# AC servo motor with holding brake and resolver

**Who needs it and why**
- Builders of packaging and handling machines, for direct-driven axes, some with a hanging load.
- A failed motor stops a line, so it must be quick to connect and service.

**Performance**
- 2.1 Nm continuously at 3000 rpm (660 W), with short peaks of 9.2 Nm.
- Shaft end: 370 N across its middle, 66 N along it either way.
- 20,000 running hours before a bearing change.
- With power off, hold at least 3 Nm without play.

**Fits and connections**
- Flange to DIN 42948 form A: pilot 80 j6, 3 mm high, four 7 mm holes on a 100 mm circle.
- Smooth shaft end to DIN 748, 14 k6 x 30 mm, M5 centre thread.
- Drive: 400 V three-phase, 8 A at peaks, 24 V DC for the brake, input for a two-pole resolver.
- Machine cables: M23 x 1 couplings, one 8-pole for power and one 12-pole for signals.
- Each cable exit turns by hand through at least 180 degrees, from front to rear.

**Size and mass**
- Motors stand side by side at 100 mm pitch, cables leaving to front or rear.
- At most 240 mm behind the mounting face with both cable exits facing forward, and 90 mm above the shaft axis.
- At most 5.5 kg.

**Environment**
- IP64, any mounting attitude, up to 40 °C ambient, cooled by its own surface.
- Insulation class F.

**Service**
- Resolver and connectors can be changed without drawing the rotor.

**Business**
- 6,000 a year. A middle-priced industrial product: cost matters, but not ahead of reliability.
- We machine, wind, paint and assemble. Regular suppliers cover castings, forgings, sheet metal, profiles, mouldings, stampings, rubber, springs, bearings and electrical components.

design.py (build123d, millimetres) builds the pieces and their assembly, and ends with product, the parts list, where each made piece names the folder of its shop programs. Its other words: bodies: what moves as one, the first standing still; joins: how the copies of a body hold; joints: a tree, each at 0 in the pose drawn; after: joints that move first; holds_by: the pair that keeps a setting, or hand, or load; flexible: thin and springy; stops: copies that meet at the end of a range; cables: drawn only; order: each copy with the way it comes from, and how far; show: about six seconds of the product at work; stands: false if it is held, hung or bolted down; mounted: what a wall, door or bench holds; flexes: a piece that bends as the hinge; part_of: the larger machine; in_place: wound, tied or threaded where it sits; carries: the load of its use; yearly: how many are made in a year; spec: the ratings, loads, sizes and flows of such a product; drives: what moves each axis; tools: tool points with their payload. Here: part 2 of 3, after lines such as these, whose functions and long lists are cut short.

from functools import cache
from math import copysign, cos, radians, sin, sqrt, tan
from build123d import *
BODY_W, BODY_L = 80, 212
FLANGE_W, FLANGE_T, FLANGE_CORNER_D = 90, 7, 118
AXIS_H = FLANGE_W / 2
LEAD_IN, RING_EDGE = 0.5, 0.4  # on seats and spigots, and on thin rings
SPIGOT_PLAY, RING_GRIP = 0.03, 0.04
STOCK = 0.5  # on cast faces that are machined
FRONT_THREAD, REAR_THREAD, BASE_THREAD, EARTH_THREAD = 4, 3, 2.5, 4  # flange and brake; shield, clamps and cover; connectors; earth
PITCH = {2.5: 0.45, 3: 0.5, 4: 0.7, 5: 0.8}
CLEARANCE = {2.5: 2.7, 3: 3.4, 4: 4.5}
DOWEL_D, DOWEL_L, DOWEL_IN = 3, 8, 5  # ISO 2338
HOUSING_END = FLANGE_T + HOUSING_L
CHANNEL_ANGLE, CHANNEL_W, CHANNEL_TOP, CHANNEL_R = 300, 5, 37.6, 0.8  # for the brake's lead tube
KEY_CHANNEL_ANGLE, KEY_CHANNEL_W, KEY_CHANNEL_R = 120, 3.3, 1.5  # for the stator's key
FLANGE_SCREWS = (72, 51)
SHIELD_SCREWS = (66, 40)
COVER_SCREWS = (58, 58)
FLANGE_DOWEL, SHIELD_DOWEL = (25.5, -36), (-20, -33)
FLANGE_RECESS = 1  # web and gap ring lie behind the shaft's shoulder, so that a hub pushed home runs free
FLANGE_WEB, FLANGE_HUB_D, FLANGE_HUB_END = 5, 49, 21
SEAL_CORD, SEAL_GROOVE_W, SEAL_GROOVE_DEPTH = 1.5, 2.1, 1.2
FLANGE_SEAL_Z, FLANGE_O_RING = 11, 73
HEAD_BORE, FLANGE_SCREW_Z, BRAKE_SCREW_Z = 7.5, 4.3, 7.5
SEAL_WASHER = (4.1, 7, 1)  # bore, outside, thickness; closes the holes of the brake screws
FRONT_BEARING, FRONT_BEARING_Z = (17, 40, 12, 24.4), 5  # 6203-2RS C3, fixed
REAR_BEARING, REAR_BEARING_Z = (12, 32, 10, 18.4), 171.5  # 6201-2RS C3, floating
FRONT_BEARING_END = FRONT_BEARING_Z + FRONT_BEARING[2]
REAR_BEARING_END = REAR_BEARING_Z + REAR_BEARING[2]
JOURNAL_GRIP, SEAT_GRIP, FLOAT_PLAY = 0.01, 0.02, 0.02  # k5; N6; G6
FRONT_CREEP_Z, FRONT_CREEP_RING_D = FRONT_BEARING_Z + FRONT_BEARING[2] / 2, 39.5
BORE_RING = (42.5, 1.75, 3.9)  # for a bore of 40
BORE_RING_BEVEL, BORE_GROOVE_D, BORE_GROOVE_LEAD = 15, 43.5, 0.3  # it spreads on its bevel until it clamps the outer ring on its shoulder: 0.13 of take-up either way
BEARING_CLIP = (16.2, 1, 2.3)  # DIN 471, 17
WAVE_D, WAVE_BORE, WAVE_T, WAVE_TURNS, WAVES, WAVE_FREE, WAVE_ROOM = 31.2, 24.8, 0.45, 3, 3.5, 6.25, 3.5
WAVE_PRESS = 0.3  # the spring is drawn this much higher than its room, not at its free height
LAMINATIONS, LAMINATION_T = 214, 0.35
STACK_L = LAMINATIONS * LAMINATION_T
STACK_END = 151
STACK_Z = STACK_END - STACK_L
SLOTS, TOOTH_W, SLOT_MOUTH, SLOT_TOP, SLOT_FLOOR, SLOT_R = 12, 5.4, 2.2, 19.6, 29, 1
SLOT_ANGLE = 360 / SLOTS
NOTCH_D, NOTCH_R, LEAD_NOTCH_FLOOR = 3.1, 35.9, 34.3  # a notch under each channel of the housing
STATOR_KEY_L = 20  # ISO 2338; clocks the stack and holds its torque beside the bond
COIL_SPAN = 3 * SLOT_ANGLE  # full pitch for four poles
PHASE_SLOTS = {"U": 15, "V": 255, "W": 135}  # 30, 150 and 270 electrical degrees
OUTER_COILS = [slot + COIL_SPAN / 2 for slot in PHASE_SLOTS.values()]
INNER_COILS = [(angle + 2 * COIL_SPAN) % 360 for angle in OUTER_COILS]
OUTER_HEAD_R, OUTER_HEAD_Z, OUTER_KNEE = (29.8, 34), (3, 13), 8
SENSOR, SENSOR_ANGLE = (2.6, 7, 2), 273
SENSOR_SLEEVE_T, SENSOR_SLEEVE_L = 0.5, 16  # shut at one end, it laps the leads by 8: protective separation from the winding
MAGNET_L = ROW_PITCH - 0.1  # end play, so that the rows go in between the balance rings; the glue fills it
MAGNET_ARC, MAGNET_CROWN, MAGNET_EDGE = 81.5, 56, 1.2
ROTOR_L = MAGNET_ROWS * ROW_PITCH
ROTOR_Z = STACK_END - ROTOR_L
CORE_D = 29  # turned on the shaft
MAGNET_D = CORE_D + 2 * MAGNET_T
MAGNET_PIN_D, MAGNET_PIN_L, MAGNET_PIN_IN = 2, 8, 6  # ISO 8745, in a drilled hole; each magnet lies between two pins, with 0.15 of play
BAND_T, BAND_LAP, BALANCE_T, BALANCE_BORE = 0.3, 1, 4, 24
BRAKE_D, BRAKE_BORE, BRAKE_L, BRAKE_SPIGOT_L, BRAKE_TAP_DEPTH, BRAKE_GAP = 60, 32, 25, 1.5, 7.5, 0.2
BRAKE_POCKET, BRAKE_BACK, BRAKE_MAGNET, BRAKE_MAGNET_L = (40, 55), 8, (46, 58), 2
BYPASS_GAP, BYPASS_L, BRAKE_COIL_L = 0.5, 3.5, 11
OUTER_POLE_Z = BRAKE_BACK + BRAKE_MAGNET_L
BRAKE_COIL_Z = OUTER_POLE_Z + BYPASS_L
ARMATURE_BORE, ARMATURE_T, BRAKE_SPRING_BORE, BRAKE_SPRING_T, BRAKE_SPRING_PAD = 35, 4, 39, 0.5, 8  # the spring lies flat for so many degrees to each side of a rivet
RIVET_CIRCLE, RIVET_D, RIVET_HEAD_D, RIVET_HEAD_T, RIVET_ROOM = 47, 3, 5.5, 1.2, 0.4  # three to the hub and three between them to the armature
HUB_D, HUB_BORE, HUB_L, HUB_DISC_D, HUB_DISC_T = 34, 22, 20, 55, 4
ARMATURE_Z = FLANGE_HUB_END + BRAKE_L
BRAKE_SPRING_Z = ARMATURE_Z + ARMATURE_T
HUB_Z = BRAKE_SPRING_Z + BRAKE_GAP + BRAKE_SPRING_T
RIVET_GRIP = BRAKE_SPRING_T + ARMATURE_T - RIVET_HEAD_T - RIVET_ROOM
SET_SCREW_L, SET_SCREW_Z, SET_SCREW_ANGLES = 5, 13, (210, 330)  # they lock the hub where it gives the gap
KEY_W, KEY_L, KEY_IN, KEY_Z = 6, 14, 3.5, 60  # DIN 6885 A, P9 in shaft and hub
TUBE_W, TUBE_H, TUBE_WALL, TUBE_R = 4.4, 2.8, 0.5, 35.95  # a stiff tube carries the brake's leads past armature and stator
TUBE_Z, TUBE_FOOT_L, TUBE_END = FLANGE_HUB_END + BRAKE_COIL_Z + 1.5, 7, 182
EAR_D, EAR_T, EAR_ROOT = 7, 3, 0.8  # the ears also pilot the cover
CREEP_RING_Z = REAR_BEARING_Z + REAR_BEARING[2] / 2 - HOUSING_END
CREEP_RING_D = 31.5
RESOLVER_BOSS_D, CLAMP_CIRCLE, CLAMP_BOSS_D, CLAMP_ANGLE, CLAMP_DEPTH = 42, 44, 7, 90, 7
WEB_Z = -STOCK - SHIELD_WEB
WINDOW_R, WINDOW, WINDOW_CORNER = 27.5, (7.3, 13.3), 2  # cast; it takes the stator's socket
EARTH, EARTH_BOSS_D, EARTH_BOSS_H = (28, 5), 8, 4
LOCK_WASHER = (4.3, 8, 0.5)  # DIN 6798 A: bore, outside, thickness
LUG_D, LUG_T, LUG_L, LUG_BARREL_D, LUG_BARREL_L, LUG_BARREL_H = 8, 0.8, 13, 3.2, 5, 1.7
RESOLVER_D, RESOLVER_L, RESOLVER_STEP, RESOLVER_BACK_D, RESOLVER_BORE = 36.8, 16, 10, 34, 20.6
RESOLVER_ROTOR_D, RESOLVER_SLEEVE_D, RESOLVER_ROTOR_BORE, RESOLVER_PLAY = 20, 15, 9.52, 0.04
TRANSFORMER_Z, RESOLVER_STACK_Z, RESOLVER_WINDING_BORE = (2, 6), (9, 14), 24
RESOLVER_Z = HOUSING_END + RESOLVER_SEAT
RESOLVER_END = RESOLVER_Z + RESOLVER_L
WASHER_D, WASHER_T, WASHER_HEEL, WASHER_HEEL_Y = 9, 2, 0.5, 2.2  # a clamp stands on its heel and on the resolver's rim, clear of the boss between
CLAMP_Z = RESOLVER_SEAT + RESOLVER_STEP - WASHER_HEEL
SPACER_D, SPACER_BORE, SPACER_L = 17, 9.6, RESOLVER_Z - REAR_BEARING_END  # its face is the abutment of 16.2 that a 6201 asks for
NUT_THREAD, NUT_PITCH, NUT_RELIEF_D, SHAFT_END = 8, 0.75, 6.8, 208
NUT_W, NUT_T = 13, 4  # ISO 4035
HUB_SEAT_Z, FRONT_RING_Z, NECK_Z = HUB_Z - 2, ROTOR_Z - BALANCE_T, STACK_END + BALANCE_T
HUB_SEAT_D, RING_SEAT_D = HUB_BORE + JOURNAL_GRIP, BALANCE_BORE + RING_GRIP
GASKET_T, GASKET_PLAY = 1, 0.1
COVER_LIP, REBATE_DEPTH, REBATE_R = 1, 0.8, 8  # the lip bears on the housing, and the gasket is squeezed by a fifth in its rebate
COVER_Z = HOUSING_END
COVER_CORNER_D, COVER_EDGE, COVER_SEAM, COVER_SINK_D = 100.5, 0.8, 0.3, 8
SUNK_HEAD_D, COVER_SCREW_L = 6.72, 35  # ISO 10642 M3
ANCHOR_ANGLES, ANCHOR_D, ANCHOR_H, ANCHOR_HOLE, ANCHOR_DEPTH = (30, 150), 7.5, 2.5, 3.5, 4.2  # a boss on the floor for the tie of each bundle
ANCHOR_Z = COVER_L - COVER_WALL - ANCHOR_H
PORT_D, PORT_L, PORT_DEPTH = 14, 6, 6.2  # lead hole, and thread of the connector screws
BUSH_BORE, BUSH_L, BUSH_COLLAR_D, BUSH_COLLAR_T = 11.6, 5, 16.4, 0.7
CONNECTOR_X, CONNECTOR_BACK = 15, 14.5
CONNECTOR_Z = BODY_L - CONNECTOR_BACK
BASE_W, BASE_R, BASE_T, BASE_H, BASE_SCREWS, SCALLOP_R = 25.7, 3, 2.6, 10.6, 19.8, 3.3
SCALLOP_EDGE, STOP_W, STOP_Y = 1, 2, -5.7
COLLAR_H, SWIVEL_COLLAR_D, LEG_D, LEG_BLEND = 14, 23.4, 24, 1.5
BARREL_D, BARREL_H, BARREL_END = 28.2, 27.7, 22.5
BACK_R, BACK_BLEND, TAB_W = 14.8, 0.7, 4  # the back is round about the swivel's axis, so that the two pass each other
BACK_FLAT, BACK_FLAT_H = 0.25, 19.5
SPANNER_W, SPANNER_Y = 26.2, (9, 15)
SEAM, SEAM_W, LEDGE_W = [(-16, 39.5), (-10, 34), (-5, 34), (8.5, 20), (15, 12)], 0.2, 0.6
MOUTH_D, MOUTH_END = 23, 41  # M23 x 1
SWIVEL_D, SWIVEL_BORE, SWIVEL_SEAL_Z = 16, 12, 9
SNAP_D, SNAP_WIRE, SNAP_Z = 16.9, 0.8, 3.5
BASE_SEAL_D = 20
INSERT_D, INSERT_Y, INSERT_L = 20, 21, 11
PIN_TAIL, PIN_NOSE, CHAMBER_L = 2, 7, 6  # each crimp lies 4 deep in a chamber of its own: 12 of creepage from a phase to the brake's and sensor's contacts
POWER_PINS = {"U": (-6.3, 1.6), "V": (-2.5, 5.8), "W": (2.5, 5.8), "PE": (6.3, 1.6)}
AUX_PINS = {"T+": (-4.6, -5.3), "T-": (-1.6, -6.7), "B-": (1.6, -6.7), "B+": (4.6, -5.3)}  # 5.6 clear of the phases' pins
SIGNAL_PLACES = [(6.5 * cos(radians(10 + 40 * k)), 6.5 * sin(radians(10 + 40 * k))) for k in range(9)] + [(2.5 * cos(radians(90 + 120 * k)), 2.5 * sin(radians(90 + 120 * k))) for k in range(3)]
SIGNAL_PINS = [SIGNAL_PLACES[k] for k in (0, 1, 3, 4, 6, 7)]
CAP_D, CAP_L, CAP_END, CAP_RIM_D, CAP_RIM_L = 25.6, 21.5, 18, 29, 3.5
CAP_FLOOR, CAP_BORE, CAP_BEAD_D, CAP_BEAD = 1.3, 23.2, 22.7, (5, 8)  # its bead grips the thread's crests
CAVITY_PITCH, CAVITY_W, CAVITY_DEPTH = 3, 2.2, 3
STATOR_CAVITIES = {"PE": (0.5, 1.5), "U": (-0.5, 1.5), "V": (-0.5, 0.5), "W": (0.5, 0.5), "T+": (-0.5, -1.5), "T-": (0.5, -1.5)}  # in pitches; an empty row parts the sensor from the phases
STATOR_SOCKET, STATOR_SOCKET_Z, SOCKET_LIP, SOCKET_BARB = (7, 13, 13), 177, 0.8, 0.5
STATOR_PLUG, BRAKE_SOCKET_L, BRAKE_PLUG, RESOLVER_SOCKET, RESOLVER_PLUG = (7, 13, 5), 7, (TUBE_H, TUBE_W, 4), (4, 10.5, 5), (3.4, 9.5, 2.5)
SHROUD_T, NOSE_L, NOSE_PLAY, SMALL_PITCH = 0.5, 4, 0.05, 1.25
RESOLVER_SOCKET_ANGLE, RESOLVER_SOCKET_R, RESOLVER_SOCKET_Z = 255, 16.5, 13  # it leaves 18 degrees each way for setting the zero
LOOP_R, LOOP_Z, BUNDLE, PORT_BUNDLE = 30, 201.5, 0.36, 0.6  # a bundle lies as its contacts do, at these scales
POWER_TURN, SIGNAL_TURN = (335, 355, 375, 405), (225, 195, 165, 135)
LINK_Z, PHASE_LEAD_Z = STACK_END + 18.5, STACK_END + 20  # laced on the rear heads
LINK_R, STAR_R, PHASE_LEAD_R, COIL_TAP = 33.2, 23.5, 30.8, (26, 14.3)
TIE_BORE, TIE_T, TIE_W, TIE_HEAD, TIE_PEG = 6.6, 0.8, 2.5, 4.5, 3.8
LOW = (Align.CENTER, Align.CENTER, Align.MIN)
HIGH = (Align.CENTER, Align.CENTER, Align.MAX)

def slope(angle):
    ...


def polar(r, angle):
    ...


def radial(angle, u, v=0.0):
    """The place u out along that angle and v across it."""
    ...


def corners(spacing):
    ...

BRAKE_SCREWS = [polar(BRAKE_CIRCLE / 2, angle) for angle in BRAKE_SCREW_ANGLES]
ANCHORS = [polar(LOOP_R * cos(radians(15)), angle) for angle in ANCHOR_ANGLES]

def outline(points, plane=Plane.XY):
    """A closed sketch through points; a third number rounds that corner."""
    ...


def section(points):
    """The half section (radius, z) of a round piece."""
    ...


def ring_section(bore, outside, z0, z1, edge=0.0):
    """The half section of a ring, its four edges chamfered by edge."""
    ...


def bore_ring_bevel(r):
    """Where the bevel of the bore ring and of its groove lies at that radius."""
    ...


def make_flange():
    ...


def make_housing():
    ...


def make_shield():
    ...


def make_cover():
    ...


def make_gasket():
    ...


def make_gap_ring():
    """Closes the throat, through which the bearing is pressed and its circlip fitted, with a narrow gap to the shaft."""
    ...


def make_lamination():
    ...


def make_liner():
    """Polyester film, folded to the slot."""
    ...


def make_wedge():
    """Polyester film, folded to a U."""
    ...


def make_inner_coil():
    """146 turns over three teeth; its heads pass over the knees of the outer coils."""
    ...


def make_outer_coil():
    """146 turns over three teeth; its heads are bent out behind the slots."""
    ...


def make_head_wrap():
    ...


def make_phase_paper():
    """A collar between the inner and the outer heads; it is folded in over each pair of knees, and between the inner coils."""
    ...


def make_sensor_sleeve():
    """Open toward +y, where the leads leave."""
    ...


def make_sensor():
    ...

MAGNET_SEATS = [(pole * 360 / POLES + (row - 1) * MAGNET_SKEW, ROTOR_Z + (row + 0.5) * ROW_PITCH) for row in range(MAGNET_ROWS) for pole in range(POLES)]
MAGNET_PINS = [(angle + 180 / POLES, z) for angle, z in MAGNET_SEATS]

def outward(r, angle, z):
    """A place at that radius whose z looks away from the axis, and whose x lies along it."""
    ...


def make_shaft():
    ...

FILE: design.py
@cache
def make_balance_ring():
    """Stops the magnets endwise and gives metal to drill away in balancing."""
    with BuildPart() as ring:
        revolve(ring_section(BALANCE_BORE, MAGNET_D, 0, BALANCE_T, RING_EDGE), Axis.Z)
    return ring.part


@cache
def make_magnet():
    """An arc with thinned edges, against cogging."""
    foot, edge, crown = polar(CORE_D / 2, MAGNET_ARC / 2), polar(CORE_D / 2 + MAGNET_EDGE, MAGNET_ARC / 2), polar(MAGNET_D / 2, MAGNET_CROWN / 2)
    with BuildPart() as magnet:
        with BuildSketch():
            with BuildLine():
                CenterArc((0, 0), CORE_D / 2, -MAGNET_ARC / 2, MAGNET_ARC)
                CenterArc((0, 0), MAGNET_D / 2, -MAGNET_CROWN / 2, MAGNET_CROWN)
                for side in (1, -1):
                    Polyline(*[(x, side * y) for x, y in (foot, edge, crown)])
            make_face()
        extrude(amount=MAGNET_L, dir=(0, 0, 1))
    return magnet.part


@cache
def make_band():
    with BuildPart() as band:
        revolve(ring_section(MAGNET_D, MAGNET_D + 2 * BAND_T, -BAND_LAP, ROTOR_L + BAND_LAP), Axis.Z)
    return band.part


@cache
def make_key():
    with BuildPart() as key:
        with BuildSketch():
            SlotOverall(KEY_L, KEY_W, rotation=90)
        extrude(amount=KEY_W)
        chamfer(key.edges().filter_by(Plane.XY), 0.25)
    return key.part


@cache
def make_spacer():
    with BuildPart() as spacer:
        revolve(ring_section(SPACER_BORE, SPACER_D, 0, SPACER_L, RING_EDGE), Axis.Z)
    return spacer.part


# ---------------------------------------------------------------- brake and resolver


@cache
def make_brake_body():
    """The inner pole with its flange."""
    with BuildPart() as body:
        revolve(ring_section(BRAKE_BORE, BRAKE_D, 0, BRAKE_BACK, LEAD_IN), Axis.Z)
        revolve(ring_section(BRAKE_BORE, BRAKE_POCKET[0], BRAKE_BACK / 2, BRAKE_L), Axis.Z)
        spigot = (FRONT_BEARING[1] - SEAT_GRIP - SPIGOT_PLAY) / 2
        revolve(section([(BRAKE_BORE / 2 + 1, 0), (spigot, 0), (spigot, 0.3 - BRAKE_SPIGOT_L), (spigot - 0.3, -BRAKE_SPIGOT_L), (BRAKE_BORE / 2 + 1, -BRAKE_SPIGOT_L)]), Axis.Z)
        with Locations(*BRAKE_SCREWS):
            Cylinder(FRONT_THREAD / 2, BRAKE_TAP_DEPTH, align=LOW, mode=Mode.SUBTRACT)
    return body.part


@cache
def make_brake_magnet():
    """Magnetised along the axis."""
    with BuildPart() as magnet:
        revolve(ring_section(*BRAKE_MAGNET, 0, BRAKE_MAGNET_L), Axis.Z)
    return magnet.part


@cache
def make_outer_pole():
    """A cup whose floor lies on the magnet and leaves the bypass gap to the inner pole."""
    with BuildPart() as pole:
        revolve(ring_section(BRAKE_POCKET[0] + 2 * BYPASS_GAP, BRAKE_D, OUTER_POLE_Z, BRAKE_L), Axis.Z)
        revolve(ring_section(*BRAKE_POCKET, BRAKE_COIL_Z, BRAKE_L), Axis.Z, mode=Mode.SUBTRACT)
        with Locations((0, 0, TUBE_Z - FLANGE_HUB_END)), PolarLocations(BRAKE_D / 2, 1, CHANNEL_ANGLE):
            Box(BRAKE_D - BRAKE_POCKET[0], TUBE_W, TUBE_FOOT_L, align=LOW, mode=Mode.SUBTRACT)
    return pole.part


@cache
def make_brake_coil():
    with BuildPart() as coil:
        revolve(ring_section(*BRAKE_POCKET, 0, BRAKE_COIL_L, LEAD_IN), Axis.Z)
    return coil.part


@cache
def make_lead_tube():
    """Its foot is potted in the outer pole; x looks away from the axis."""
    foot, inside = TUBE_R - BRAKE_POCKET[1] / 2, (TUBE_H - 2 * TUBE_WALL, TUBE_W - 2 * TUBE_WALL)
    with BuildPart() as tube:
        with BuildSketch():
            RectangleRounded(TUBE_H, TUBE_W, CHANNEL_R)
        extrude(amount=TUBE_END - TUBE_Z)
        Box(foot, TUBE_W, TUBE_FOOT_L, align=(Align.MAX, Align.CENTER, Align.MIN))
        with Locations((0, 0, TUBE_WALL)):
            Box(*inside, TUBE_END, align=LOW, mode=Mode.SUBTRACT)
            Box(foot, inside[1], TUBE_FOOT_L - 2 * TUBE_WALL, align=(Align.MAX, Align.CENTER, Align.MIN), mode=Mode.SUBTRACT)
    return tube.part


def rivet_holes():
    """What is cut for the rivets in a plate whose face toward the spring is z = 0: three that hold it, and between them room for the others' heads."""
    room, deep = RIVET_HEAD_D / 2 + RIVET_ROOM, RIVET_HEAD_T + RIVET_ROOM
    with BuildPart() as holes:
        with PolarLocations(RIVET_CIRCLE / 2, 3):
            Cylinder(RIVET_D / 2, ARMATURE_T, align=LOW)
            with Locations((0, 0, ARMATURE_T)):
                Cylinder(room, deep, align=HIGH)
        with PolarLocations(RIVET_CIRCLE / 2, 3, 60):
            Cylinder(room, deep, align=LOW)
    return holes.part


@cache
def make_armature():
    with BuildPart() as armature:
        revolve(ring_section(ARMATURE_BORE, BRAKE_D, 0, ARMATURE_T, 0.3), Axis.Z)
        with Locations(Location((0, 0, ARMATURE_T), (0, 180, 0))):
            add(rivet_holes(), mode=Mode.SUBTRACT)
    return armature.part


@cache
def make_brake_spring():
    """A flat ring, drawn as the closed brake bends it: between the hub's rivets it is drawn forward by the gap."""
    def lift(angle):
        share = (abs((angle + 60) % 120 - 60) - BRAKE_SPRING_PAD) / (60 - 2 * BRAKE_SPRING_PAD)
        return BRAKE_GAP * (1 + cos(radians(180 * min(max(share, 0), 1)))) / 2

    with BuildPart() as spring:
        rims = [Edge.make_spline([Vector(*polar(d / 2, a), lift(a)) for a in range(30, 390, 5)], periodic=True) for d in (BRAKE_SPRING_BORE, HUB_DISC_D)]
        extrude(Face.make_surface_from_curves(*rims), BRAKE_SPRING_T, dir=(0, 0, 1))
        with PolarLocations(RIVET_CIRCLE / 2, 6):
            Hole(RIVET_D / 2)
    return spring.part


@cache
def make_brake_rivet():
    with BuildPart() as rivet:
        Cylinder(RIVET_D / 2, RIVET_GRIP, align=LOW)
        with Locations((0, 0, -RIVET_HEAD_T), (0, 0, RIVET_GRIP)):
            Cylinder(RIVET_HEAD_D / 2, RIVET_HEAD_T, align=LOW)
    return rivet.part


@cache
def make_brake_hub():
    """Its boss looks away from the poles, so that the set screws lie open."""
    with BuildPart() as hub:
        revolve(ring_section(HUB_BORE, HUB_D, 0, HUB_L, LEAD_IN), Axis.Z)
        revolve(ring_section(HUB_D - 2, HUB_DISC_D, 0, HUB_DISC_T, 0.3), Axis.Z)
        add(rivet_holes(), mode=Mode.SUBTRACT)
        Box(KEY_W, HUB_BORE / 2 + KEY_W - KEY_IN + 0.3, HUB_L, align=(Align.CENTER, Align.MIN, Align.MIN), mode=Mode.SUBTRACT)
        with Locations(*[outward(HUB_D / 2, angle, SET_SCREW_Z) for angle in SET_SCREW_ANGLES]):
            Cylinder(FRONT_THREAD / 2, HUB_D / 2 - HUB_BORE / 4, align=HIGH, mode=Mode.SUBTRACT)
    return hub.part


@cache
def make_resolver_stator():
    with BuildPart() as stator:
        revolve(ring_section(RESOLVER_WINDING_BORE, RESOLVER_D, 0, RESOLVER_STEP, 0.2), Axis.Z)
        revolve(ring_section(RESOLVER_WINDING_BORE, RESOLVER_BACK_D, RESOLVER_STEP / 2, RESOLVER_L, LEAD_IN), Axis.Z)
        for span in (TRANSFORMER_Z, RESOLVER_STACK_Z):
            revolve(ring_section(RESOLVER_BORE, RESOLVER_BACK_D - 2, *span), Axis.Z)
        with Locations(outward(RESOLVER_SOCKET_R - 1, RESOLVER_SOCKET_ANGLE, RESOLVER_SOCKET_Z)):
            Box(*RESOLVER_SOCKET[:2], RESOLVER_SOCKET[2] + 1, align=LOW)
        with Locations(outward(RESOLVER_SOCKET_R + RESOLVER_SOCKET[2], RESOLVER_SOCKET_ANGLE, RESOLVER_SOCKET_Z)):
            add(nose(RESOLVER_PLUG, NOSE_PLAY), mode=Mode.SUBTRACT)
    return stator.part


@cache
def make_resolver_rotor():
    """A sleeve with the transformer ring and the wound stack."""
    with BuildPart() as rotor:
        revolve(ring_section(RESOLVER_ROTOR_BORE, RESOLVER_SLEEVE_D, 0, RESOLVER_L, 0.3), Axis.Z)
        revolve(ring_section(RESOLVER_SLEEVE_D - 1, RESOLVER_ROTOR_D - 2, RESOLVER_STACK_Z[0] - 2, RESOLVER_STACK_Z[1] + 1, LEAD_IN), Axis.Z)
        for span in (TRANSFORMER_Z, RESOLVER_STACK_Z):
            revolve(ring_section(RESOLVER_SLEEVE_D - 1, RESOLVER_ROTOR_D, *span), Axis.Z)
    return rotor.part


# ---------------------------------------------------------------- inner plugs; their contacts and latches are not drawn


def nose(size, play=0.0):
    """What a plug of that size pushes into its socket, along -z; one corner is cut off as its key."""
    x, y = (w / 2 - SHROUD_T + play for w in size[:2])
    key, r = x / 2, x / 2
    with BuildPart() as part:
        extrude(outline([(x, y - 2 * key), (x - 2 * key, y), (-x, y, r), (-x, -y, r), (x, -y, r)]), -NOSE_L - play)
    return part.part


def stator_cavities():
    return {name: (CAVITY_PITCH * u, CAVITY_PITCH * v) for name, (u, v) in STATOR_CAVITIES.items()}


def small_cavities(count):
    return [(0, SMALL_PITCH * (k - (count - 1) / 2)) for k in range(count)]


def plug(size, corner, cavities, width):
    """A plug whose shoulder is z = 0, with a cavity for each lead in its back."""
    with BuildPart() as part:
        with BuildSketch():
            RectangleRounded(*size[:2], corner)
        extrude(amount=size[2])
        add(nose(size))
        chamfer(part.faces().sort_by(Axis.Z)[0].edges(), 0.3)
        with Locations(*[(x, y, size[2]) for x, y in cavities]):
            Cylinder(width / 2, min(CAVITY_DEPTH, size[2] - 1), align=HIGH, mode=Mode.SUBTRACT)
    return part.part


@cache
def make_stator_socket():
    """Pushed through the shield's window up to its lip; a barb at each end catches behind the web."""
    width, length, height = STATOR_SOCKET
    front, back = HOUSING_END + WEB_Z - STATOR_SOCKET_Z, HOUSING_END - STOCK - STATOR_SOCKET_Z
    with BuildPart() as socket:
        with BuildSketch():
            RectangleRounded(width, length, WINDOW_CORNER)
        extrude(amount=height)
        with BuildSketch(Plane.XY.offset(back)):
            RectangleRounded(width + 2 * SOCKET_LIP, length + 2 * SOCKET_LIP, WINDOW_CORNER)
        extrude(amount=1.2)
        barb = WINDOW[1] / 2 + SOCKET_BARB
        extrude(outline([(-length / 2, 0), (length / 2, 0), (barb, front), (-barb, front)], Plane.YZ), 1.2, both=True)
        with Locations((0, 0, height)):
            add(nose(STATOR_PLUG, NOSE_PLAY), mode=Mode.SUBTRACT)
        with Locations(*stator_cavities().values()):
            Cylinder(CAVITY_W / 2, CAVITY_DEPTH, align=LOW, mode=Mode.SUBTRACT)
    return socket.part


@cache
def make_stator_plug():
    return plug(STATOR_PLUG, WINDOW_CORNER, stator_cavities().values(), CAVITY_W)


@cache
def make_brake_socket():
    """No wider than the lead tube that carries it."""
    with BuildPart() as socket:
        with BuildSketch():
            RectangleRounded(TUBE_H, TUBE_W, CHANNEL_R)
        extrude(amount=BRAKE_SOCKET_L)
        chamfer(socket.faces().sort_by(Axis.Z)[-1].edges(), 0.3)
        with Locations((0, 0, BRAKE_SOCKET_L)):
            add(nose(BRAKE_PLUG, NOSE_PLAY), mode=Mode.SUBTRACT)
    return socket.part


@cache
def make_brake_plug():
    return plug(BRAKE_PLUG, CHANNEL_R, small_cavities(2), 1.15)


@cache
def make_resolver_plug():
    return plug(RESOLVER_PLUG, CHANNEL_R, small_cavities(len(SIGNAL_PINS)), 1.05)


# ---------------------------------------------------------------- connectors

BARREL = Plane((0, 0, BARREL_H), (-1, 0, 0), (0, 1, 0))  # its z looks out of the mouth


@cache
def make_connector_base():
    """The post on one side is the stop for the elbow's tab."""
    with BuildPart() as base:
        with BuildSketch():
            RectangleRounded(BASE_W, BASE_W, BASE_R)
        extrude(amount=BASE_H)
        fillet(base.faces().sort_by(Axis.Z)[-1].edges(), 0.6)
        with BuildSketch(Plane.XY.offset(BASE_H)):
            with GridLocations(BASE_SCREWS + 2 * SCALLOP_R, BASE_SCREWS + 2 * SCALLOP_R, 2, 2):
                RectangleRounded(4 * SCALLOP_R + 2 * SCALLOP_EDGE, 4 * SCALLOP_R + 2 * SCALLOP_EDGE, SCALLOP_R + SCALLOP_EDGE)
        extrude(amount=-1.2 * SCALLOP_EDGE, taper=45, mode=Mode.SUBTRACT)
        Cylinder(SWIVEL_COLLAR_D / 2, COLLAR_H - 0.1, align=LOW)
        with Locations((BASE_W / 2, STOP_Y)):
            Box(BASE_W / 4, STOP_W, COLLAR_H - 0.3, align=(Align.MAX, Align.CENTER, Align.MIN))
        with BuildSketch(Plane.XY.offset(BASE_T)):
            with GridLocations(BASE_SCREWS + 2 * SCALLOP_R, BASE_SCREWS + 2 * SCALLOP_R, 2, 2):
                RectangleRounded(4 * SCALLOP_R, 4 * SCALLOP_R, SCALLOP_R)
        extrude(amount=COLLAR_H, mode=Mode.SUBTRACT)
        with GridLocations(BASE_SCREWS, BASE_SCREWS, 2, 2):
            Hole(CLEARANCE[BASE_THREAD] / 2)
        Hole(SWIVEL_D / 2 + 0.05)
        Cylinder(SNAP_D / 2 + 0.2, SNAP_Z + SNAP_WIRE / 2 + 0.05, align=LOW, mode=Mode.SUBTRACT)
        with Locations((0, 0, COLLAR_H)):
            Cone(SWIVEL_D / 2, SWIVEL_D / 2 + 0.7, 1.2, align=HIGH, mode=Mode.SUBTRACT)
        seal = BASE_SEAL_D + SEAL_CORD
        revolve(ring_section(seal - SEAL_GROOVE_W, seal + SEAL_GROOVE_W, 0, SEAL_GROOVE_DEPTH), Axis.Z, mode=Mode.SUBTRACT)
    return base.part


def back_outline():
    """The connector from above: round at the back."""
    with BuildSketch() as plan:
        Circle(BACK_R)
        Rectangle(2 * BACK_R, MOUTH_END, align=(Align.CENTER, Align.MIN))
    return plan.sketch


@cache
def connector_shell():
    """Elbow and hood as one body."""
    with BuildPart() as shell:
        with BuildSketch(BARREL.offset(-BACK_R - 2)):
            Circle(BARREL_D / 2)
        extrude(amount=BARREL_END + BACK_R + 2)
        chamfer(shell.edges().filter_by(GeomType.CIRCLE).sort_by(Axis.Y)[-1], LEAD_IN)
        extrude(back_outline(), 2 * BARREL_H, mode=Mode.INTERSECT)
        fillet([e for e in shell.edges() if e.geom_type not in (GeomType.LINE, GeomType.CIRCLE)], BACK_BLEND)
        Cylinder(LEG_D / 2, BARREL_H, align=LOW, rotation=(0, 0, 90))
        fillet([e for e in shell.edges(Select.NEW) if e.geom_type not in (GeomType.LINE, GeomType.CIRCLE)], LEG_BLEND)
        Cylinder(LEG_D / 2 + LEG_BLEND + 0.1, COLLAR_H, align=LOW, mode=Mode.SUBTRACT)
        with BuildSketch(Plane.XY.offset(BASE_H + 0.3)):
            with Locations((0, -(LEG_D / 2 + 0.1))):
                Rectangle(TAB_W, BACK_R, align=(Align.CENTER, Align.MAX))
            Circle(BACK_R - 0.05, mode=Mode.INTERSECT)
        extrude(amount=BARREL_H / 4)
        with Locations((0, BACK_FLAT - BACK_R, BARREL_H - 0.6)):
            Box(BARREL_D, 1, BACK_FLAT_H, align=(Align.CENTER, Align.MAX, Align.CENTER), mode=Mode.SUBTRACT)
        with Locations(*[(side * (SPANNER_W / 2 + 1), SPANNER_Y[0], BARREL_H) for side in (1, -1)]):
            Box(2, SPANNER_Y[1] - SPANNER_Y[0], BARREL_D, align=(Align.CENTER, Align.MIN, Align.CENTER), mode=Mode.SUBTRACT)
        with BuildSketch(BARREL.offset(BARREL_END)):
            Circle(MOUTH_D / 2)
        extrude(amount=MOUTH_END - BARREL_END)
        chamfer(shell.edges().filter_by(GeomType.CIRCLE).sort_by(Axis.Y)[-1], LEAD_IN)
        revolve(ring_section(SWIVEL_BORE, SWIVEL_D, 1, COLLAR_H + 1, 0.4), Axis.Z)
        revolve(ring_section(SNAP_D - 4 * SNAP_WIRE + 1, SNAP_D, SNAP_Z - SNAP_WIRE / 2, SNAP_Z + SNAP_WIRE / 2), Axis.Z, mode=Mode.SUBTRACT)
        revolve(ring_section(SWIVEL_D + 0.1 - 2 * SEAL_GROOVE_DEPTH, SNAP_D, SWIVEL_SEAL_Z - SEAL_GROOVE_W / 2, SWIVEL_SEAL_Z + SEAL_GROOVE_W / 2), Axis.Z, mode=Mode.SUBTRACT)
        Cylinder(SWIVEL_BORE / 2, BARREL_H, align=LOW, mode=Mode.SUBTRACT)
        with BuildSketch(BARREL.offset(-LEG_D / 2 + 3)):
            Circle(INSERT_D / 2 - 1)
        extrude(amount=MOUTH_END, mode=Mode.SUBTRACT)
        with BuildSketch(BARREL.offset(INSERT_Y)):
            Circle(INSERT_D / 2)
        extrude(amount=MOUTH_END, mode=Mode.SUBTRACT)
    return shell.part


def hood_side():
    """All that lies above and before the seam, seen from the side."""
    return outline([*SEAM, (MOUTH_END + 1, SEAM[-1][1]), (MOUTH_END + 1, 2 * BARREL_H), (SEAM[0][0], 2 * BARREL_H)], Plane.YZ)


def seam_groove(line, width):
    """A fine joint along that line, as seen from the side: above it, or below for a negative width."""
    with BuildPart() as core:
        with BuildSketch(BARREL):
            Circle(BARREL_D / 2 - 0.5)
        extrude(amount=BARREL_END, both=True)
        Cylinder(BACK_R - 0.5, 2 * BARREL_H, align=LOW, mode=Mode.INTERSECT)
    with BuildPart() as groove:
        extrude(outline([*line, *[(y + max(width, 0), z + width) for y, z in reversed(line)]], Plane.YZ), BARREL_D, both=True)
        add(core.part, mode=Mode.SUBTRACT)
    return groove.part


@cache
def make_connector_elbow():
    with BuildPart() as elbow:
        add(connector_shell())
        add(seam_groove([(y, z + SEAM_W) for y, z in SEAM[:2]], -LEDGE_W - SEAM_W), mode=Mode.SUBTRACT)
        extrude(hood_side(), BARREL_D, both=True, mode=Mode.SUBTRACT)
    return elbow.part


@cache
def make_connector_hood():
    with BuildPart() as hood:
        add(connector_shell())
        extrude(hood_side(), BARREL_D, both=True, mode=Mode.INTERSECT)
        add(seam_groove(SEAM, SEAM_W), mode=Mode.SUBTRACT)
    return hood.part


@cache
def make_snap_ring():
    """Springs out under the base's bore when the elbow is pushed home."""
    with BuildPart() as ring:
        revolve(ring_section(SNAP_D - 2 * SNAP_WIRE, SNAP_D, -SNAP_WIRE / 2, SNAP_WIRE / 2, 0.15), Axis.Z, 335)
    return ring.part


def insert(places):
    """An insulator with a bore and a crimp chamber for each (x, height, pin diameter), and a rib that keys the plug."""
    with BuildPart() as insulator:
        Cylinder(INSERT_D / 2, INSERT_L, align=LOW)
        chamfer(insulator.edges().filter_by(GeomType.CIRCLE), LEAD_IN)
        Cylinder(INSERT_D / 2 - 1.1, CHAMBER_L, align=HIGH)
        with Locations((0, INSERT_D / 2 - 1.2, INSERT_L)):
            Box(2, 1.2, PIN_NOSE, align=LOW)
        for x, y, d in places:
            with Locations((-x, y)):
                Hole((d + 0.8) / 2)
                Cylinder(d / 2 + 0.65, CHAMBER_L, align=HIGH, mode=Mode.SUBTRACT)
    return insulator.part


@cache
def make_power_insert():
    return insert([(*p, 2) for p in POWER_PINS.values()] + [(*p, 1) for p in AUX_PINS.values()])


@cache
def make_signal_insert():
    return insert([(*p, 1) for p in SIGNAL_PLACES])


@cache
def make_pin(d):
    """A crimp contact: barrel, stop collar and nose."""
    r, barrel = d / 2, d / 2 + 0.4
    with BuildPart() as pin:
        revolve(section([(0, -PIN_TAIL), (barrel + 0.2, -PIN_TAIL), (barrel + 0.2, 0), (barrel, 0), (barrel, INSERT_L), (r, INSERT_L), (r, INSERT_L + PIN_NOSE, 0.8 * r), (0, INSERT_L + PIN_NOSE)]), Axis.Z)
    return pin.part


@cache
def make_cap():
    """Pushed over the M23 x 1 thread."""
    with BuildPart() as cap:
        bore, bead, rim, (start, end) = CAP_BORE / 2, CAP_BEAD_D / 2, CAP_RIM_D / 2, CAP_BEAD
        revolve(section([
            (0, CAP_END), (bore, CAP_END), (bore, end + 1), (bead, end), (bead, start), (bore, start - 1), (bore, 1), (bore + LEAD_IN, 0), (CAP_D / 2, 0),
            (CAP_D / 2, CAP_L - CAP_RIM_L), (rim, CAP_L - CAP_RIM_L, 0.5), (rim, CAP_L, 0.5), (rim - CAP_FLOOR, CAP_L), (rim - CAP_FLOOR, CAP_END + CAP_FLOOR), (0, CAP_END + CAP_FLOOR)]), Axis.Z)
    return cap.part


# ---------------------------------------------------------------- standard parts


@cache
def make_cap_screw(size, length):
    """ISO 4762"""
    head, key = {3: (5.5, 2.5), 4: (7, 3)}[size]
    with BuildPart() as screw:
        Cylinder(head / 2, size, align=LOW)
        chamfer(screw.edges().sort_by(Axis.Z)[-1], size / 12)
        Cylinder(size / 2, length, align=HIGH)
        chamfer(screw.edges().sort_by(Axis.Z)[0], 0.11 * size)
        with BuildSketch(Plane.XY.offset(size)):
            RegularPolygon(key / 2, 6, major_radius=False)
        extrude(amount=-0.55 * size, mode=Mode.SUBTRACT)
    return screw.part


@cache
def make_cover_screw():
    """ISO 10642 M3 x 35"""
    with BuildPart() as screw:
        revolve(section([(0, 0), (SUNK_HEAD_D / 2, 0), (1.5, 1.5 - SUNK_HEAD_D / 2), (1.5, 0.3 - COVER_SCREW_L), (1.2, -COVER_SCREW_L), (0, -COVER_SCREW_L)]), Axis.Z)
        with BuildSketch():
            RegularPolygon(1, 6, major_radius=False)
        extrude(amount=-1.3, mode=Mode.SUBTRACT)
    return screw.part


@cache
def make_pan_screw(size, length):
    """ISO 7045"""
    head, high = {2.5: (5, 2.1), 4: (8, 3.1)}[size]
    with BuildPart() as screw:
        Cylinder(head / 2, high, align=LOW)
        fillet(screw.edges().sort_by(Axis.Z)[-1], 0.5 * high)
        Cylinder(size / 2, length, align=HIGH)
        chamfer(screw.edges().sort_by(Axis.Z)[0], 0.11 * size)
        with BuildSketch(Plane.XY.offset(high)):
            Rectangle(size, size / 4)
            Rectangle(size / 4, size)
        extrude(amount=-0.6 * high, mode=Mode.SUBTRACT)
    return screw.part


@cache
def make_set_screw():
    """ISO 4026"""
    with BuildPart() as screw:
        Cylinder(FRONT_THREAD / 2, SET_SCREW_L, align=HIGH)
        chamfer(screw.edges().sort_by(Axis.Z)[0], 0.48)
        with BuildSketch():
            RegularPolygon(1, 6, major_radius=False)
        extrude(amount=-1.95, mode=Mode.SUBTRACT)
    return screw.part


@cache
def make_nut():
    """ISO 4035 M8 x 0.75"""
    with BuildPart() as nut:
        with BuildSketch():
            RegularPolygon(NUT_W / 2, 6, major_radius=False)
        extrude(amount=NUT_T)
        revolve(ring_section(NUT_THREAD / 2, 1.16 * NUT_W, 0, NUT_T, LEAD_IN), Axis.Z, mode=Mode.INTERSECT)
        Hole(NUT_THREAD / 2)
    return nut.part


@cache
def make_washer(bore, outside, thick):
    with BuildPart() as washer:
        revolve(ring_section(bore, outside, 0, thick), Axis.Z)
    return washer.part


@cache
def make_clamp_washer():
    """A servo clamp: its heel lies toward +y."""
    with BuildPart() as washer:
        revolve(ring_section(3.2, WASHER_D, 0, WASHER_HEEL + WASHER_T), Axis.Z)
        with Locations((0, WASHER_HEEL_Y)):
            Box(WASHER_D, WASHER_D, WASHER_HEEL, align=(Align.CENTER, Align.MAX, Align.MIN), mode=Mode.SUBTRACT)
    return washer.part


@cache
def make_dowel(length, d=DOWEL_D):
    with BuildPart() as dowel:
        Cylinder(d / 2, length, align=LOW)
        chamfer(dowel.edges().filter_by(GeomType.CIRCLE), d / 10)
    return dowel.part


@cache
def make_inner_ring(bearing):
    bore, _, width, shoulder = bearing
    with BuildPart() as ring:
        revolve(ring_section(bore, shoulder, 0, width), Axis.Z)
        chamfer(ring.edges().filter_by(GeomType.CIRCLE).group_by(SortBy.RADIUS)[0], 0.3)
    return ring.part


@cache
def make_outer_ring(bearing):
    _, outside, width, shoulder = bearing
    with BuildPart() as ring:
        revolve(ring_section(shoulder + 0.4, outside, 0, width), Axis.Z)
        chamfer(ring.edges().filter_by(GeomType.CIRCLE).group_by(SortBy.RADIUS)[-1], 0.3)
    return ring.part


@cache
def make_retaining_ring(sizes, way):
    """DIN 471 on a shaft (way 1) or DIN 472 in a bore (way -1): tapered toward the lugs."""
    groove, thick, back = sizes
    seat, lug = groove / 2, 1.5 * back
    with BuildPart() as ring:
        with BuildSketch():
            rims = sorted([(seat, 0), (seat + way * 0.75 * back, -way * 0.25 * back)], reverse=True)
            for (r, shift), mode in zip(rims, (Mode.ADD, Mode.SUBTRACT)):
                with Locations((0, shift)):
                    Circle(r, mode=mode)
            with PolarLocations(seat + way * (lug / 2 + 0.05), 2, 90 - 16, 32, endpoint=True):
                Circle(lug / 2)
                Circle(lug / 4.5, mode=Mode.SUBTRACT)
            Rectangle(2, groove, align=(Align.CENTER, Align.MIN), mode=Mode.SUBTRACT)
        extrude(amount=thick)
    return ring.part


@cache
def make_bore_ring():
    inner, outer = FRONT_BEARING[1] / 2, BORE_GROOVE_D / 2
    with BuildPart() as ring:
        add(make_retaining_ring(BORE_RING, -1))
        revolve(section([(inner, BORE_RING[1]), (outer, bore_ring_bevel(outer) - FRONT_BEARING_END), (outer, BORE_RING[1])]), Axis.Z, mode=Mode.SUBTRACT)
    return ring.part


@cache
def make_wave_spring():
    """Flat wire, coiled crest to crest."""
    halves, gap, steps = round(2 * WAVES), 0.03, 6
    pitch = (WAVE_ROOM + WAVE_PRESS + gap) / WAVE_TURNS
    levels = [max(n - 1, 0) // halves * pitch + n % 2 * (pitch - WAVE_T - gap) for n in range(halves * WAVE_TURNS + 1)]
    heights = [a + (b - a) * (1 - cos(radians(180 * k / steps))) / 2 for a, b in zip(levels, levels[1:]) for k in range(steps)] + levels[-1:]
    with BuildPart() as spring:
        rims = [Edge.make_spline([Vector(*polar(d / 2, 360 * k / halves / steps), z) for k, z in enumerate(heights)], parameters=list(range(len(heights)))) for d in (WAVE_BORE, WAVE_D)]
        extrude(Face.make_surface_from_curves(*rims), WAVE_T, dir=(0, 0, 1))
    return spring.part

@cache
def make_o_ring(bore):
    with BuildPart() as ring:
        Torus((bore + SEAL_CORD) / 2, SEAL_CORD / 2)
    return ring.part


@cache
def make_port_bush():
    with BuildPart() as bush:
        revolve(ring_section(BUSH_BORE, PORT_D, -BUSH_L, BUSH_COLLAR_T, 0.3), Axis.Z)
        revolve(ring_section(BUSH_BORE + 1, BUSH_COLLAR_D, 0, BUSH_COLLAR_T), Axis.Z)
    return bush.part


@cache
def make_lug():
    """DIN 46234 ring terminal, M4."""
    with BuildPart() as lug:
        with BuildSketch():
            Circle(LUG_D / 2)
            Rectangle(LUG_BARREL_D - 0.2, LUG_L, align=(Align.CENTER, Align.MIN))
            Circle((EARTH_THREAD + 0.3) / 2, mode=Mode.SUBTRACT)
        extrude(amount=LUG_T)
        with Locations(Location((0, LUG_L, LUG_BARREL_H), (90, 0, 0))):
            Cylinder(LUG_BARREL_D / 2, LUG_BARREL_L, align=LOW)
    return lug.part


@cache
def make_tie():
    """Its loop lies about y; the barbed peg along z goes into the cover, and is drawn plain at the size of its barbs."""
    seat = COVER_Z + ANCHOR_Z - LOOP_Z
    with BuildPart() as tie:
        with BuildSketch(Plane.XZ):
            Circle(TIE_BORE / 2 + TIE_T)
            Circle(TIE_BORE / 2, mode=Mode.SUBTRACT)
        extrude(amount=TIE_W / 2, both=True)
        with Locations((0, 0, seat)):
            Box(TIE_HEAD, TIE_HEAD, seat - (TIE_BORE + TIE_T) / 2, align=HIGH)
            Cylinder(TIE_PEG / 2, ANCHOR_DEPTH - 0.5, align=LOW)
    return tie.part


# ---------------------------------------------------------------- places

MOTOR = Location((0, 0, AXIS_H), (90, 0, 0))
POWER = Location((CONNECTOR_X, -CONNECTOR_Z, AXIS_H + BODY_W / 2))
SIGNAL = Location((-CONNECTOR_X, -CONNECTOR_Z, AXIS_H + BODY_W / 2))
STACK_MID = STACK_END - STACK_L / 2
SWIVEL_SEAL_D = round(SWIVEL_D + 0.1 - 2 * SEAL_GROOVE_DEPTH, 1)


def at(z, xy=(0, 0), turn=0, flip=False):
    """A place z behind the mounting face; flipped, the piece's z looks toward the shaft end."""
    return MOTOR * Location((*xy, z), (0, 0, turn)) * Rotation(180 * flip, 0, 0)


def in_mouth(connector, y, xz=(0, 0)):
    return connector * Location((xz[0], y, xz[1])) * BARREL.location


def circle_of(d, count, start):
    return [polar(d / 2, start + 360 * k / count) for k in range(count)]


def slot_angles():
    return [SLOT_ANGLE * (k + 0.5) for k in range(SLOTS)]


def magnet_places():
    return [at(z - MAGNET_L / 2, turn=angle) for angle, z in MAGNET_SEATS]


def in_channel(z, r=TUBE_R):
    return at(z, polar(r, CHANNEL_ANGLE), CHANNEL_ANGLE)


CLAMPS = circle_of(CLAMP_CIRCLE, 3, CLAMP_ANGLE)
OUTER_HEAD_MID, OUTER_HEAD_TOP = sum(OUTER_HEAD_R) / 2, STACK_END + OUTER_HEAD_Z[1]
EARTH_Z = HOUSING_END + WEB_Z
SENSOR_PLACE = Location((*polar(OUTER_HEAD_MID, SENSOR_ANGLE), OUTER_HEAD_TOP), (0, 0, SENSOR_ANGLE))
SENSOR_Y = SENSOR_SLEEVE_T + (SENSOR[1] - SENSOR_SLEEVE_L) / 2
STATOR_PLUG_Z, BRAKE_PLUG_Z, RESOLVER_PLUG_R = STATOR_SOCKET_Z + STATOR_SOCKET[2], TUBE_END + BRAKE_SOCKET_L, RESOLVER_SOCKET_R + RESOLVER_SOCKET[2]


# ---------------------------------------------------------------- leads


def world(x, y, z):
    return Vector(x, -z, AXIS_H + y)


def lead(d, colour, way, swivel=None):
    """A lead along the corners of way, each rounded to 3.5 d; what lies above the cover turns with the swivel."""
    spots = [world(*p) for p in way]
    runs = [(b - a).normalized() for a, b in zip(spots, spots[1:])]
    stations = [(spots[0], runs[0])]
    for corner, before, after in zip(spots[1:], runs, runs[1:]):
        reach = max(3.5 * d * slope(before.get_angle(after) / 2), 1)
        stations += [(corner - before * reach, before), (corner + after * reach, after)]
    stations.append((spots[-1], runs[-1]))
    return {"d": d, "finish": f"{colour} plastic", "through": [
        [swivel if p.Z > AXIS_H + BODY_W / 2 + COLLAR_H else "frame", [round(v, 2) for v in p], [round(v, 3) for v in run]] for p, run in stations]}


def up_to_pin(side, pin):
    """From the cover's port up the swivel and forward into a contact."""
    x, high = pin
    centre, back = side * CONNECTOR_X, CONNECTOR_Z + PORT_BUNDLE * high
    return [(centre + PORT_BUNDLE * x, BODY_W / 2 - 10, back), (centre + PORT_BUNDLE * x, BODY_W / 2 + BARREL_H + high, back),
            (centre + x, BODY_W / 2 + BARREL_H + high, CONNECTOR_Z - INSERT_Y + CHAMBER_L + 2), (centre + x, BODY_W / 2 + BARREL_H + high, CONNECTOR_Z - INSERT_Y + PIN_TAIL)]


def past_resolver(side, turn, pin):
    """One lead's way in its bundle, through the tie and on to its contact."""
    return [*[(*polar(LOOP_R + side * BUNDLE * pin[0], angle), LOOP_Z + BUNDLE * pin[1]) for angle in turn], *up_to_pin(side, pin)]


def cavity(name):
    u, v = stator_cavities()[name]
    return radial(CHANNEL_ANGLE, WINDOW_R + u, v)


def power_pigtail(d, colour, place, z, pin):
    """From an inner plug to a contact of the power connector."""
    way = past_resolver(1, POWER_TURN, pin)
    return lead(d, colour, [(*place, z), (*place, way[0][2]), *way], "power swivel")


def resolver_pigtail(colour, across, pin):
    """From the resolver's plug to a contact of the signal connector."""
    z, tail = RESOLVER_Z + RESOLVER_SOCKET_Z, RESOLVER_PLUG_R + 1
    out = [(*radial(RESOLVER_SOCKET_ANGLE, r, across), z) for r in (tail, LOOP_R + 1 + across / 2)]
    return lead(1, colour, [*out, *past_resolver(-1, SIGNAL_TURN, pin)], "resolver swivel")


def laced(r, start, end, z):
    """The corners of an arc over the rear heads, without its ends."""
    steps = round(abs(end - start) / 20)
    return [(*polar(r, start + (end - start) * k / steps), z) for k in range(1, steps)]


def into_socket(name):
    return [(*cavity(name), PHASE_LEAD_Z), (*cavity(name), STATOR_SOCKET_Z + CAVITY_DEPTH)]


def phase_lead(name, colour, end, *last):
    """From the phase's first slot along the heads to that angle, and by the last corners into the stator's socket."""
    slot = PHASE_SLOTS[name]
    start = polar(PHASE_LEAD_R, slot)
    return lead(1.6, colour, [(*start, OUTER_HEAD_TOP), (*start, PHASE_LEAD_Z), *laced(PHASE_LEAD_R, slot, end, PHASE_LEAD_Z), *[(*polar(*p), PHASE_LEAD_Z) for p in last], *into_socket(name)])


def link(start, end, lane):
    """A sleeved link between two coil ends, each given by radius, slot and height."""
    (r0, a0, z0), (r1, a1, z1) = start, end
    return lead(1, "white", [(*polar(r0, a0), z0), (*polar(r0, a0), LINK_Z), *laced(lane, a0, a1, LINK_Z), (*polar(r1, a1), LINK_Z), (*polar(r1, a1), z1)])


def inner_end(slot):
    return COIL_TAP[0], slot, STACK_END + COIL_TAP[1]


def series_link(slot):
    return link((LINK_R - 0.4, slot + COIL_SPAN, OUTER_HEAD_TOP), inner_end(slot + 2 * COIL_SPAN), LINK_R)


def star_links():
    ends = sorted((slot + 3 * COIL_SPAN) % 360 for slot in PHASE_SLOTS.values())
    return [link(inner_end(a), inner_end(b), STAR_R) for a, b in zip(ends, ends[1:])]


def sensor_lead(name, colour, offset):
    out = [tuple((SENSOR_PLACE * Location((offset, y, SENSOR_SLEEVE_T + SENSOR[2] / 2))).position) for y in (SENSOR_Y + SENSOR[1] / 2, SENSOR_SLEEVE_L / 2 + 4.5)]
    return lead(1, colour, [*out, *into_socket(name)])


def brake_lead(colour, across):
    """From the coil through the lead tube to its socket."""
    z = TUBE_Z + TUBE_FOOT_L / 2 - 1
    return lead(1.1, colour, [(*radial(CHANNEL_ANGLE, r, across), at_z) for r, at_z in ((BRAKE_POCKET[1] / 2, z), (TUBE_R, z), (TUBE_R, TUBE_END))])


def earth_lead():
    z = EARTH_Z - LUG_BARREL_H
    return lead(1.6, "green", [(EARTH[0], EARTH[1] - LUG_L, z), (EARTH[0], EARTH[1] - LUG_L - 3.2, z), (*polar(PHASE_LEAD_R - 2, CHANNEL_ANGLE + 26), PHASE_LEAD_Z), *into_socket("PE")])


if __name__ == "__main__":
    assembly = Compound(children=[
        at(FLANGE_T) * make_housing(),  # Housing-1
        at(0) * make_flange(),  # Flange-1
        at(HOUSING_END) * make_shield(),  # Rear shield-1
        at(COVER_Z) * make_cover(),  # Rear cover-1
        at(COVER_Z - (GASKET_T - REBATE_DEPTH) / 2) * make_gasket(),  # Cover gasket-1
        at(FLANGE_RECESS) * make_gap_ring(),  # Gap ring-1
        at(FLANGE_SEAL_Z) * make_o_ring(FLANGE_O_RING),  # Flange O-ring-1
        at(FLANGE_T + DOWEL_IN - DOWEL_L, FLANGE_DOWEL) * make_dowel(DOWEL_L),  # Dowel-1
        at(HOUSING_END - DOWEL_IN, SHIELD_DOWEL) * make_dowel(DOWEL_L),  # Dowel-2
        *[at(FLANGE_SCREW_Z, xy, flip=True) * make_cap_screw(FRONT_THREAD, 12) for xy in corners(FLANGE_SCREWS)],  # Flange screw
        *[at(HOUSING_END + EAR_T, xy) * make_cap_screw(REAR_THREAD, 10) for xy in corners(SHIELD_SCREWS)],  # Shield screw
        *[at(BODY_L - (COVER_SINK_D - SUNK_HEAD_D) / 2, xy) * make_cover_screw() for xy in corners(COVER_SCREWS)],  # Cover screw
        *[at(STACK_Z + k * LAMINATION_T) * make_lamination() for k in range(LAMINATIONS)],  # Lamination
        at(STACK_END - STATOR_KEY_L, polar(NOTCH_R, KEY_CHANNEL_ANGLE)) * make_dowel(STATOR_KEY_L),  # Stator key-1
        *[at(STACK_MID, turn=a) * make_liner() for a in slot_angles()],  # Slot liner
        *[at(STACK_MID, turn=a) * make_wedge() for a in slot_angles()],  # Slot wedge
        *[at(STACK_MID, turn=a) * make_inner_coil() for a in INNER_COILS],  # Inner coil
        *[at(STACK_MID, turn=a) * make_outer_coil() for a in OUTER_COILS],  # Outer coil
        *[place * make_phase_paper() for place in (at(STACK_Z, flip=True), at(STACK_END))],  # Phase insulation
        *[place * make_head_wrap() for place in (at(STACK_Z, flip=True), at(STACK_END))],  # Head wrap
        MOTOR * SENSOR_PLACE * make_sensor_sleeve(),  # Sensor sleeve-1
        MOTOR * SENSOR_PLACE * Location((0, SENSOR_Y, SENSOR_SLEEVE_T)) * make_sensor(),  # Temperature sensor-1
        at(0) * make_shaft(),  # Shaft-1
        *[at(z) * make_balance_ring() for z in (FRONT_RING_Z, STACK_END)],  # Balance ring
        *[MOTOR * outward(CORE_D / 2 - MAGNET_PIN_IN, *pin) * make_dowel(MAGNET_PIN_L, MAGNET_PIN_D) for pin in MAGNET_PINS],  # Magnet pin
        *[place * make_magnet() for place in magnet_places()],  # Magnet
        at(ROTOR_Z) * make_band(),  # Rotor band-1
        at(FRONT_BEARING_Z) * make_inner_ring(FRONT_BEARING),  # Front bearing inner ring-1
        at(FRONT_BEARING_Z) * make_outer_ring(FRONT_BEARING),  # Front bearing outer ring-1
        at(FRONT_CREEP_Z) * make_o_ring(FRONT_CREEP_RING_D),  # Front bearing O-ring-1
        at(FRONT_BEARING_END) * make_bore_ring(),  # Bore ring-1
        at(FRONT_BEARING_Z - BEARING_CLIP[1]) * make_retaining_ring(BEARING_CLIP, 1),  # Bearing circlip-1
        at(REAR_BEARING_Z) * make_inner_ring(REAR_BEARING),  # Rear bearing inner ring-1
        at(REAR_BEARING_Z) * make_outer_ring(REAR_BEARING),  # Rear bearing outer ring-1
        at(REAR_BEARING_END - WAVE_PRESS / 2) * make_wave_spring(),  # Wave spring-1
        at(HOUSING_END + CREEP_RING_Z) * make_o_ring(CREEP_RING_D),  # Bearing O-ring-1
        at(FLANGE_HUB_END) * make_brake_body(),  # Brake body-1
        at(FLANGE_HUB_END + BRAKE_BACK) * make_brake_magnet(),  # Brake magnet-1
        at(FLANGE_HUB_END) * make_outer_pole(),  # Brake outer pole-1
        at(FLANGE_HUB_END + BRAKE_COIL_Z) * make_brake_coil(),  # Brake coil-1
        in_channel(TUBE_Z) * make_lead_tube(),  # Brake lead tube-1
        in_channel(TUBE_END) * make_brake_socket(),  # Brake socket-1
        at(ARMATURE_Z) * make_armature(),  # Brake armature-1
        at(BRAKE_SPRING_Z) * make_brake_spring(),  # Brake flat spring-1
        *[at(HUB_Z - BRAKE_SPRING_T, xy) * make_brake_rivet() for xy in circle_of(RIVET_CIRCLE, 3, 0)],  # Brake rivet
        *[at(BRAKE_SPRING_Z + BRAKE_SPRING_T, xy, flip=True) * make_brake_rivet() for xy in circle_of(RIVET_CIRCLE, 3, 60)],  # Brake rivet
        at(HUB_Z) * make_brake_hub(),  # Brake hub-1
        at(KEY_Z, (0, HUB_BORE / 2 - KEY_IN)) * Rotation(-90, 0, 0) * make_key(),  # Hub key-1
        *[MOTOR * outward(HUB_SEAT_D / 2 + SET_SCREW_L, a, HUB_Z + SET_SCREW_Z) * make_set_screw() for a in SET_SCREW_ANGLES],  # Hub set screw
        *[at(BRAKE_SCREW_Z, xy, flip=True) * make_washer(*SEAL_WASHER) for xy in BRAKE_SCREWS],  # Seal washer
        *[at(BRAKE_SCREW_Z - SEAL_WASHER[2], xy, flip=True) * make_cap_screw(FRONT_THREAD, 20) for xy in BRAKE_SCREWS],  # Brake screw
        at(REAR_BEARING_END) * make_spacer(),  # Resolver spacer-1
        at(RESOLVER_Z) * make_resolver_rotor(),  # Resolver rotor-1
        at(RESOLVER_Z) * make_resolver_stator(),  # Resolver stator-1
        at(RESOLVER_END) * make_nut(),  # Resolver nut-1
        *[at(HOUSING_END + CLAMP_Z, xy, 120 * k + CLAMP_ANGLE - 90) * make_clamp_washer() for k, xy in enumerate(CLAMPS)],  # Clamp washer
        *[at(HOUSING_END + CLAMP_Z + WASHER_HEEL + WASHER_T, xy) * make_cap_screw(REAR_THREAD, 8) for xy in CLAMPS],  # Clamp screw
        in_channel(STATOR_SOCKET_Z, WINDOW_R) * make_stator_socket(),  # Stator socket-1
        in_channel(STATOR_PLUG_Z, WINDOW_R) * make_stator_plug(),  # Stator plug-1
        in_channel(BRAKE_PLUG_Z) * make_brake_plug(),  # Brake plug-1
        MOTOR * outward(RESOLVER_PLUG_R, RESOLVER_SOCKET_ANGLE, RESOLVER_Z + RESOLVER_SOCKET_Z) * make_resolver_plug(),  # Resolver plug-1
        at(EARTH_Z, EARTH, flip=True) * make_lug(),  # Earth lug-1
        at(EARTH_Z - LUG_T, EARTH, flip=True) * make_washer(*LOCK_WASHER),  # Earth lock washer-1
        at(EARTH_Z - LUG_T - LOCK_WASHER[2], EARTH, flip=True) * make_pan_screw(EARTH_THREAD, 8),  # Earth screw-1
        *[at(LOOP_Z, xy, a) * make_tie() for xy, a in zip(ANCHORS, ANCHOR_ANGLES)],  # Cable tie
        POWER * make_connector_base(),  # Power connector base-1
        POWER * make_connector_elbow(),  # Power connector elbow-1
        POWER * make_connector_hood(),  # Power connector hood-1
        POWER * Location((0, 0, SWIVEL_SEAL_Z)) * make_o_ring(SWIVEL_SEAL_D),  # Power swivel seal-1
        POWER * Location((0, 0, SNAP_Z)) * make_snap_ring(),  # Power snap ring-1
        SIGNAL * Rotation(0, 0, 180) * make_connector_base(),  # Resolver connector base-1
        SIGNAL * make_connector_elbow(),  # Resolver connector elbow-1
        SIGNAL * make_connector_hood(),  # Resolver connector hood-1
        SIGNAL * Location((0, 0, SWIVEL_SEAL_Z)) * make_o_ring(SWIVEL_SEAL_D),  # Resolver swivel seal-1
        SIGNAL * Location((0, 0, SNAP_Z)) * make_snap_ring(),  # Resolver snap ring-1
        *[place * Location((0, 0, SEAL_GROOVE_DEPTH / 2)) * make_o_ring(BASE_SEAL_D) for place in (POWER, SIGNAL)],  # Base O-ring
        *[place * make_port_bush() for place in (POWER, SIGNAL)],  # Port grommet
        *[place * Location((*xy, BASE_T)) * make_pan_screw(BASE_THREAD, 8) for place in (POWER, SIGNAL) for xy in corners((BASE_SCREWS, BASE_SCREWS))],  # Connector screw
        in_mouth(POWER, INSERT_Y) * make_power_insert(),  # Power insert-1
        in_mouth(SIGNAL, INSERT_Y) * make_signal_insert(),  # Signal insert-1
        *[in_mouth(POWER, INSERT_Y, xz) * make_pin(2) for xz in POWER_PINS.values()],  # Power contact
        *[in_mouth(POWER, INSERT_Y, xz) * make_pin(1) for xz in AUX_PINS.values()],  # Small contact
        *[in_mouth(SIGNAL, INSERT_Y, xz) * make_pin(1) for xz in SIGNAL_PINS],  # Small contact
        in_mouth(POWER, MOUTH_END - CAP_END) * make_cap(),  # Shipping cap-1
    ])


def copies(name, last, first=1):
    return [f"{name}-{k}" for k in range(first, last + 1)]


def put(names, way, travel):
    return {"put": [names] if isinstance(names, str) else names, "from": way, "travel": travel}


def from_outside(angle):
    return [round(v, 4) for v in world(*polar(1, angle), 0) - world(0, 0, 0)]


def bought(name, material, finish, grams, **more):
    return {"bought": name, "material": material, "finish": finish, "grams": grams, **more}


def thread(male, d, start, end, pitch=None):
    return {"male": male, "d": d, "pitch": pitch or PITCH[d], "from": list(start), "to": list(end)}


FRONT, REAR, UP, DOWN = [0, 1, 0], [0, -1, 0], [0, 0, 1], [0, 0, -1]
BLACK = "#242322 paint"  # RAL 9005, matt
BRAKE = "permanent-magnet holding brake 4 Nm, 24 V DC 12 W, 60 x 50, bore 22 H6, backlash-free, with lead tube and 2-pole socket"
RESOLVER = "hollow-shaft resolver size 15, 2 poles, 7 V 10 kHz, ratio 0.5, with 6-pole socket"
POWER_PLUG = "M23 angled swivel connector, power, 8 poles, 630 V 30 A, IP67"
SIGNAL_PLUG = "M23 angled swivel connector, signal, 12 poles, 160 V 7 A, IP67"
FRONT_BALLS = "deep-groove ball bearing 6203-2RS C3, 17 x 40 x 12, sealed on both sides, greased for 150 C"
REAR_BALLS = "deep-groove ball bearing 6201-2RS C3, 12 x 32 x 10, sealed on both sides, greased for 150 C"
COIL = "coil of enamelled copper winding wire 0.425 mm, class 200, 146 turns, laced and impregnated"
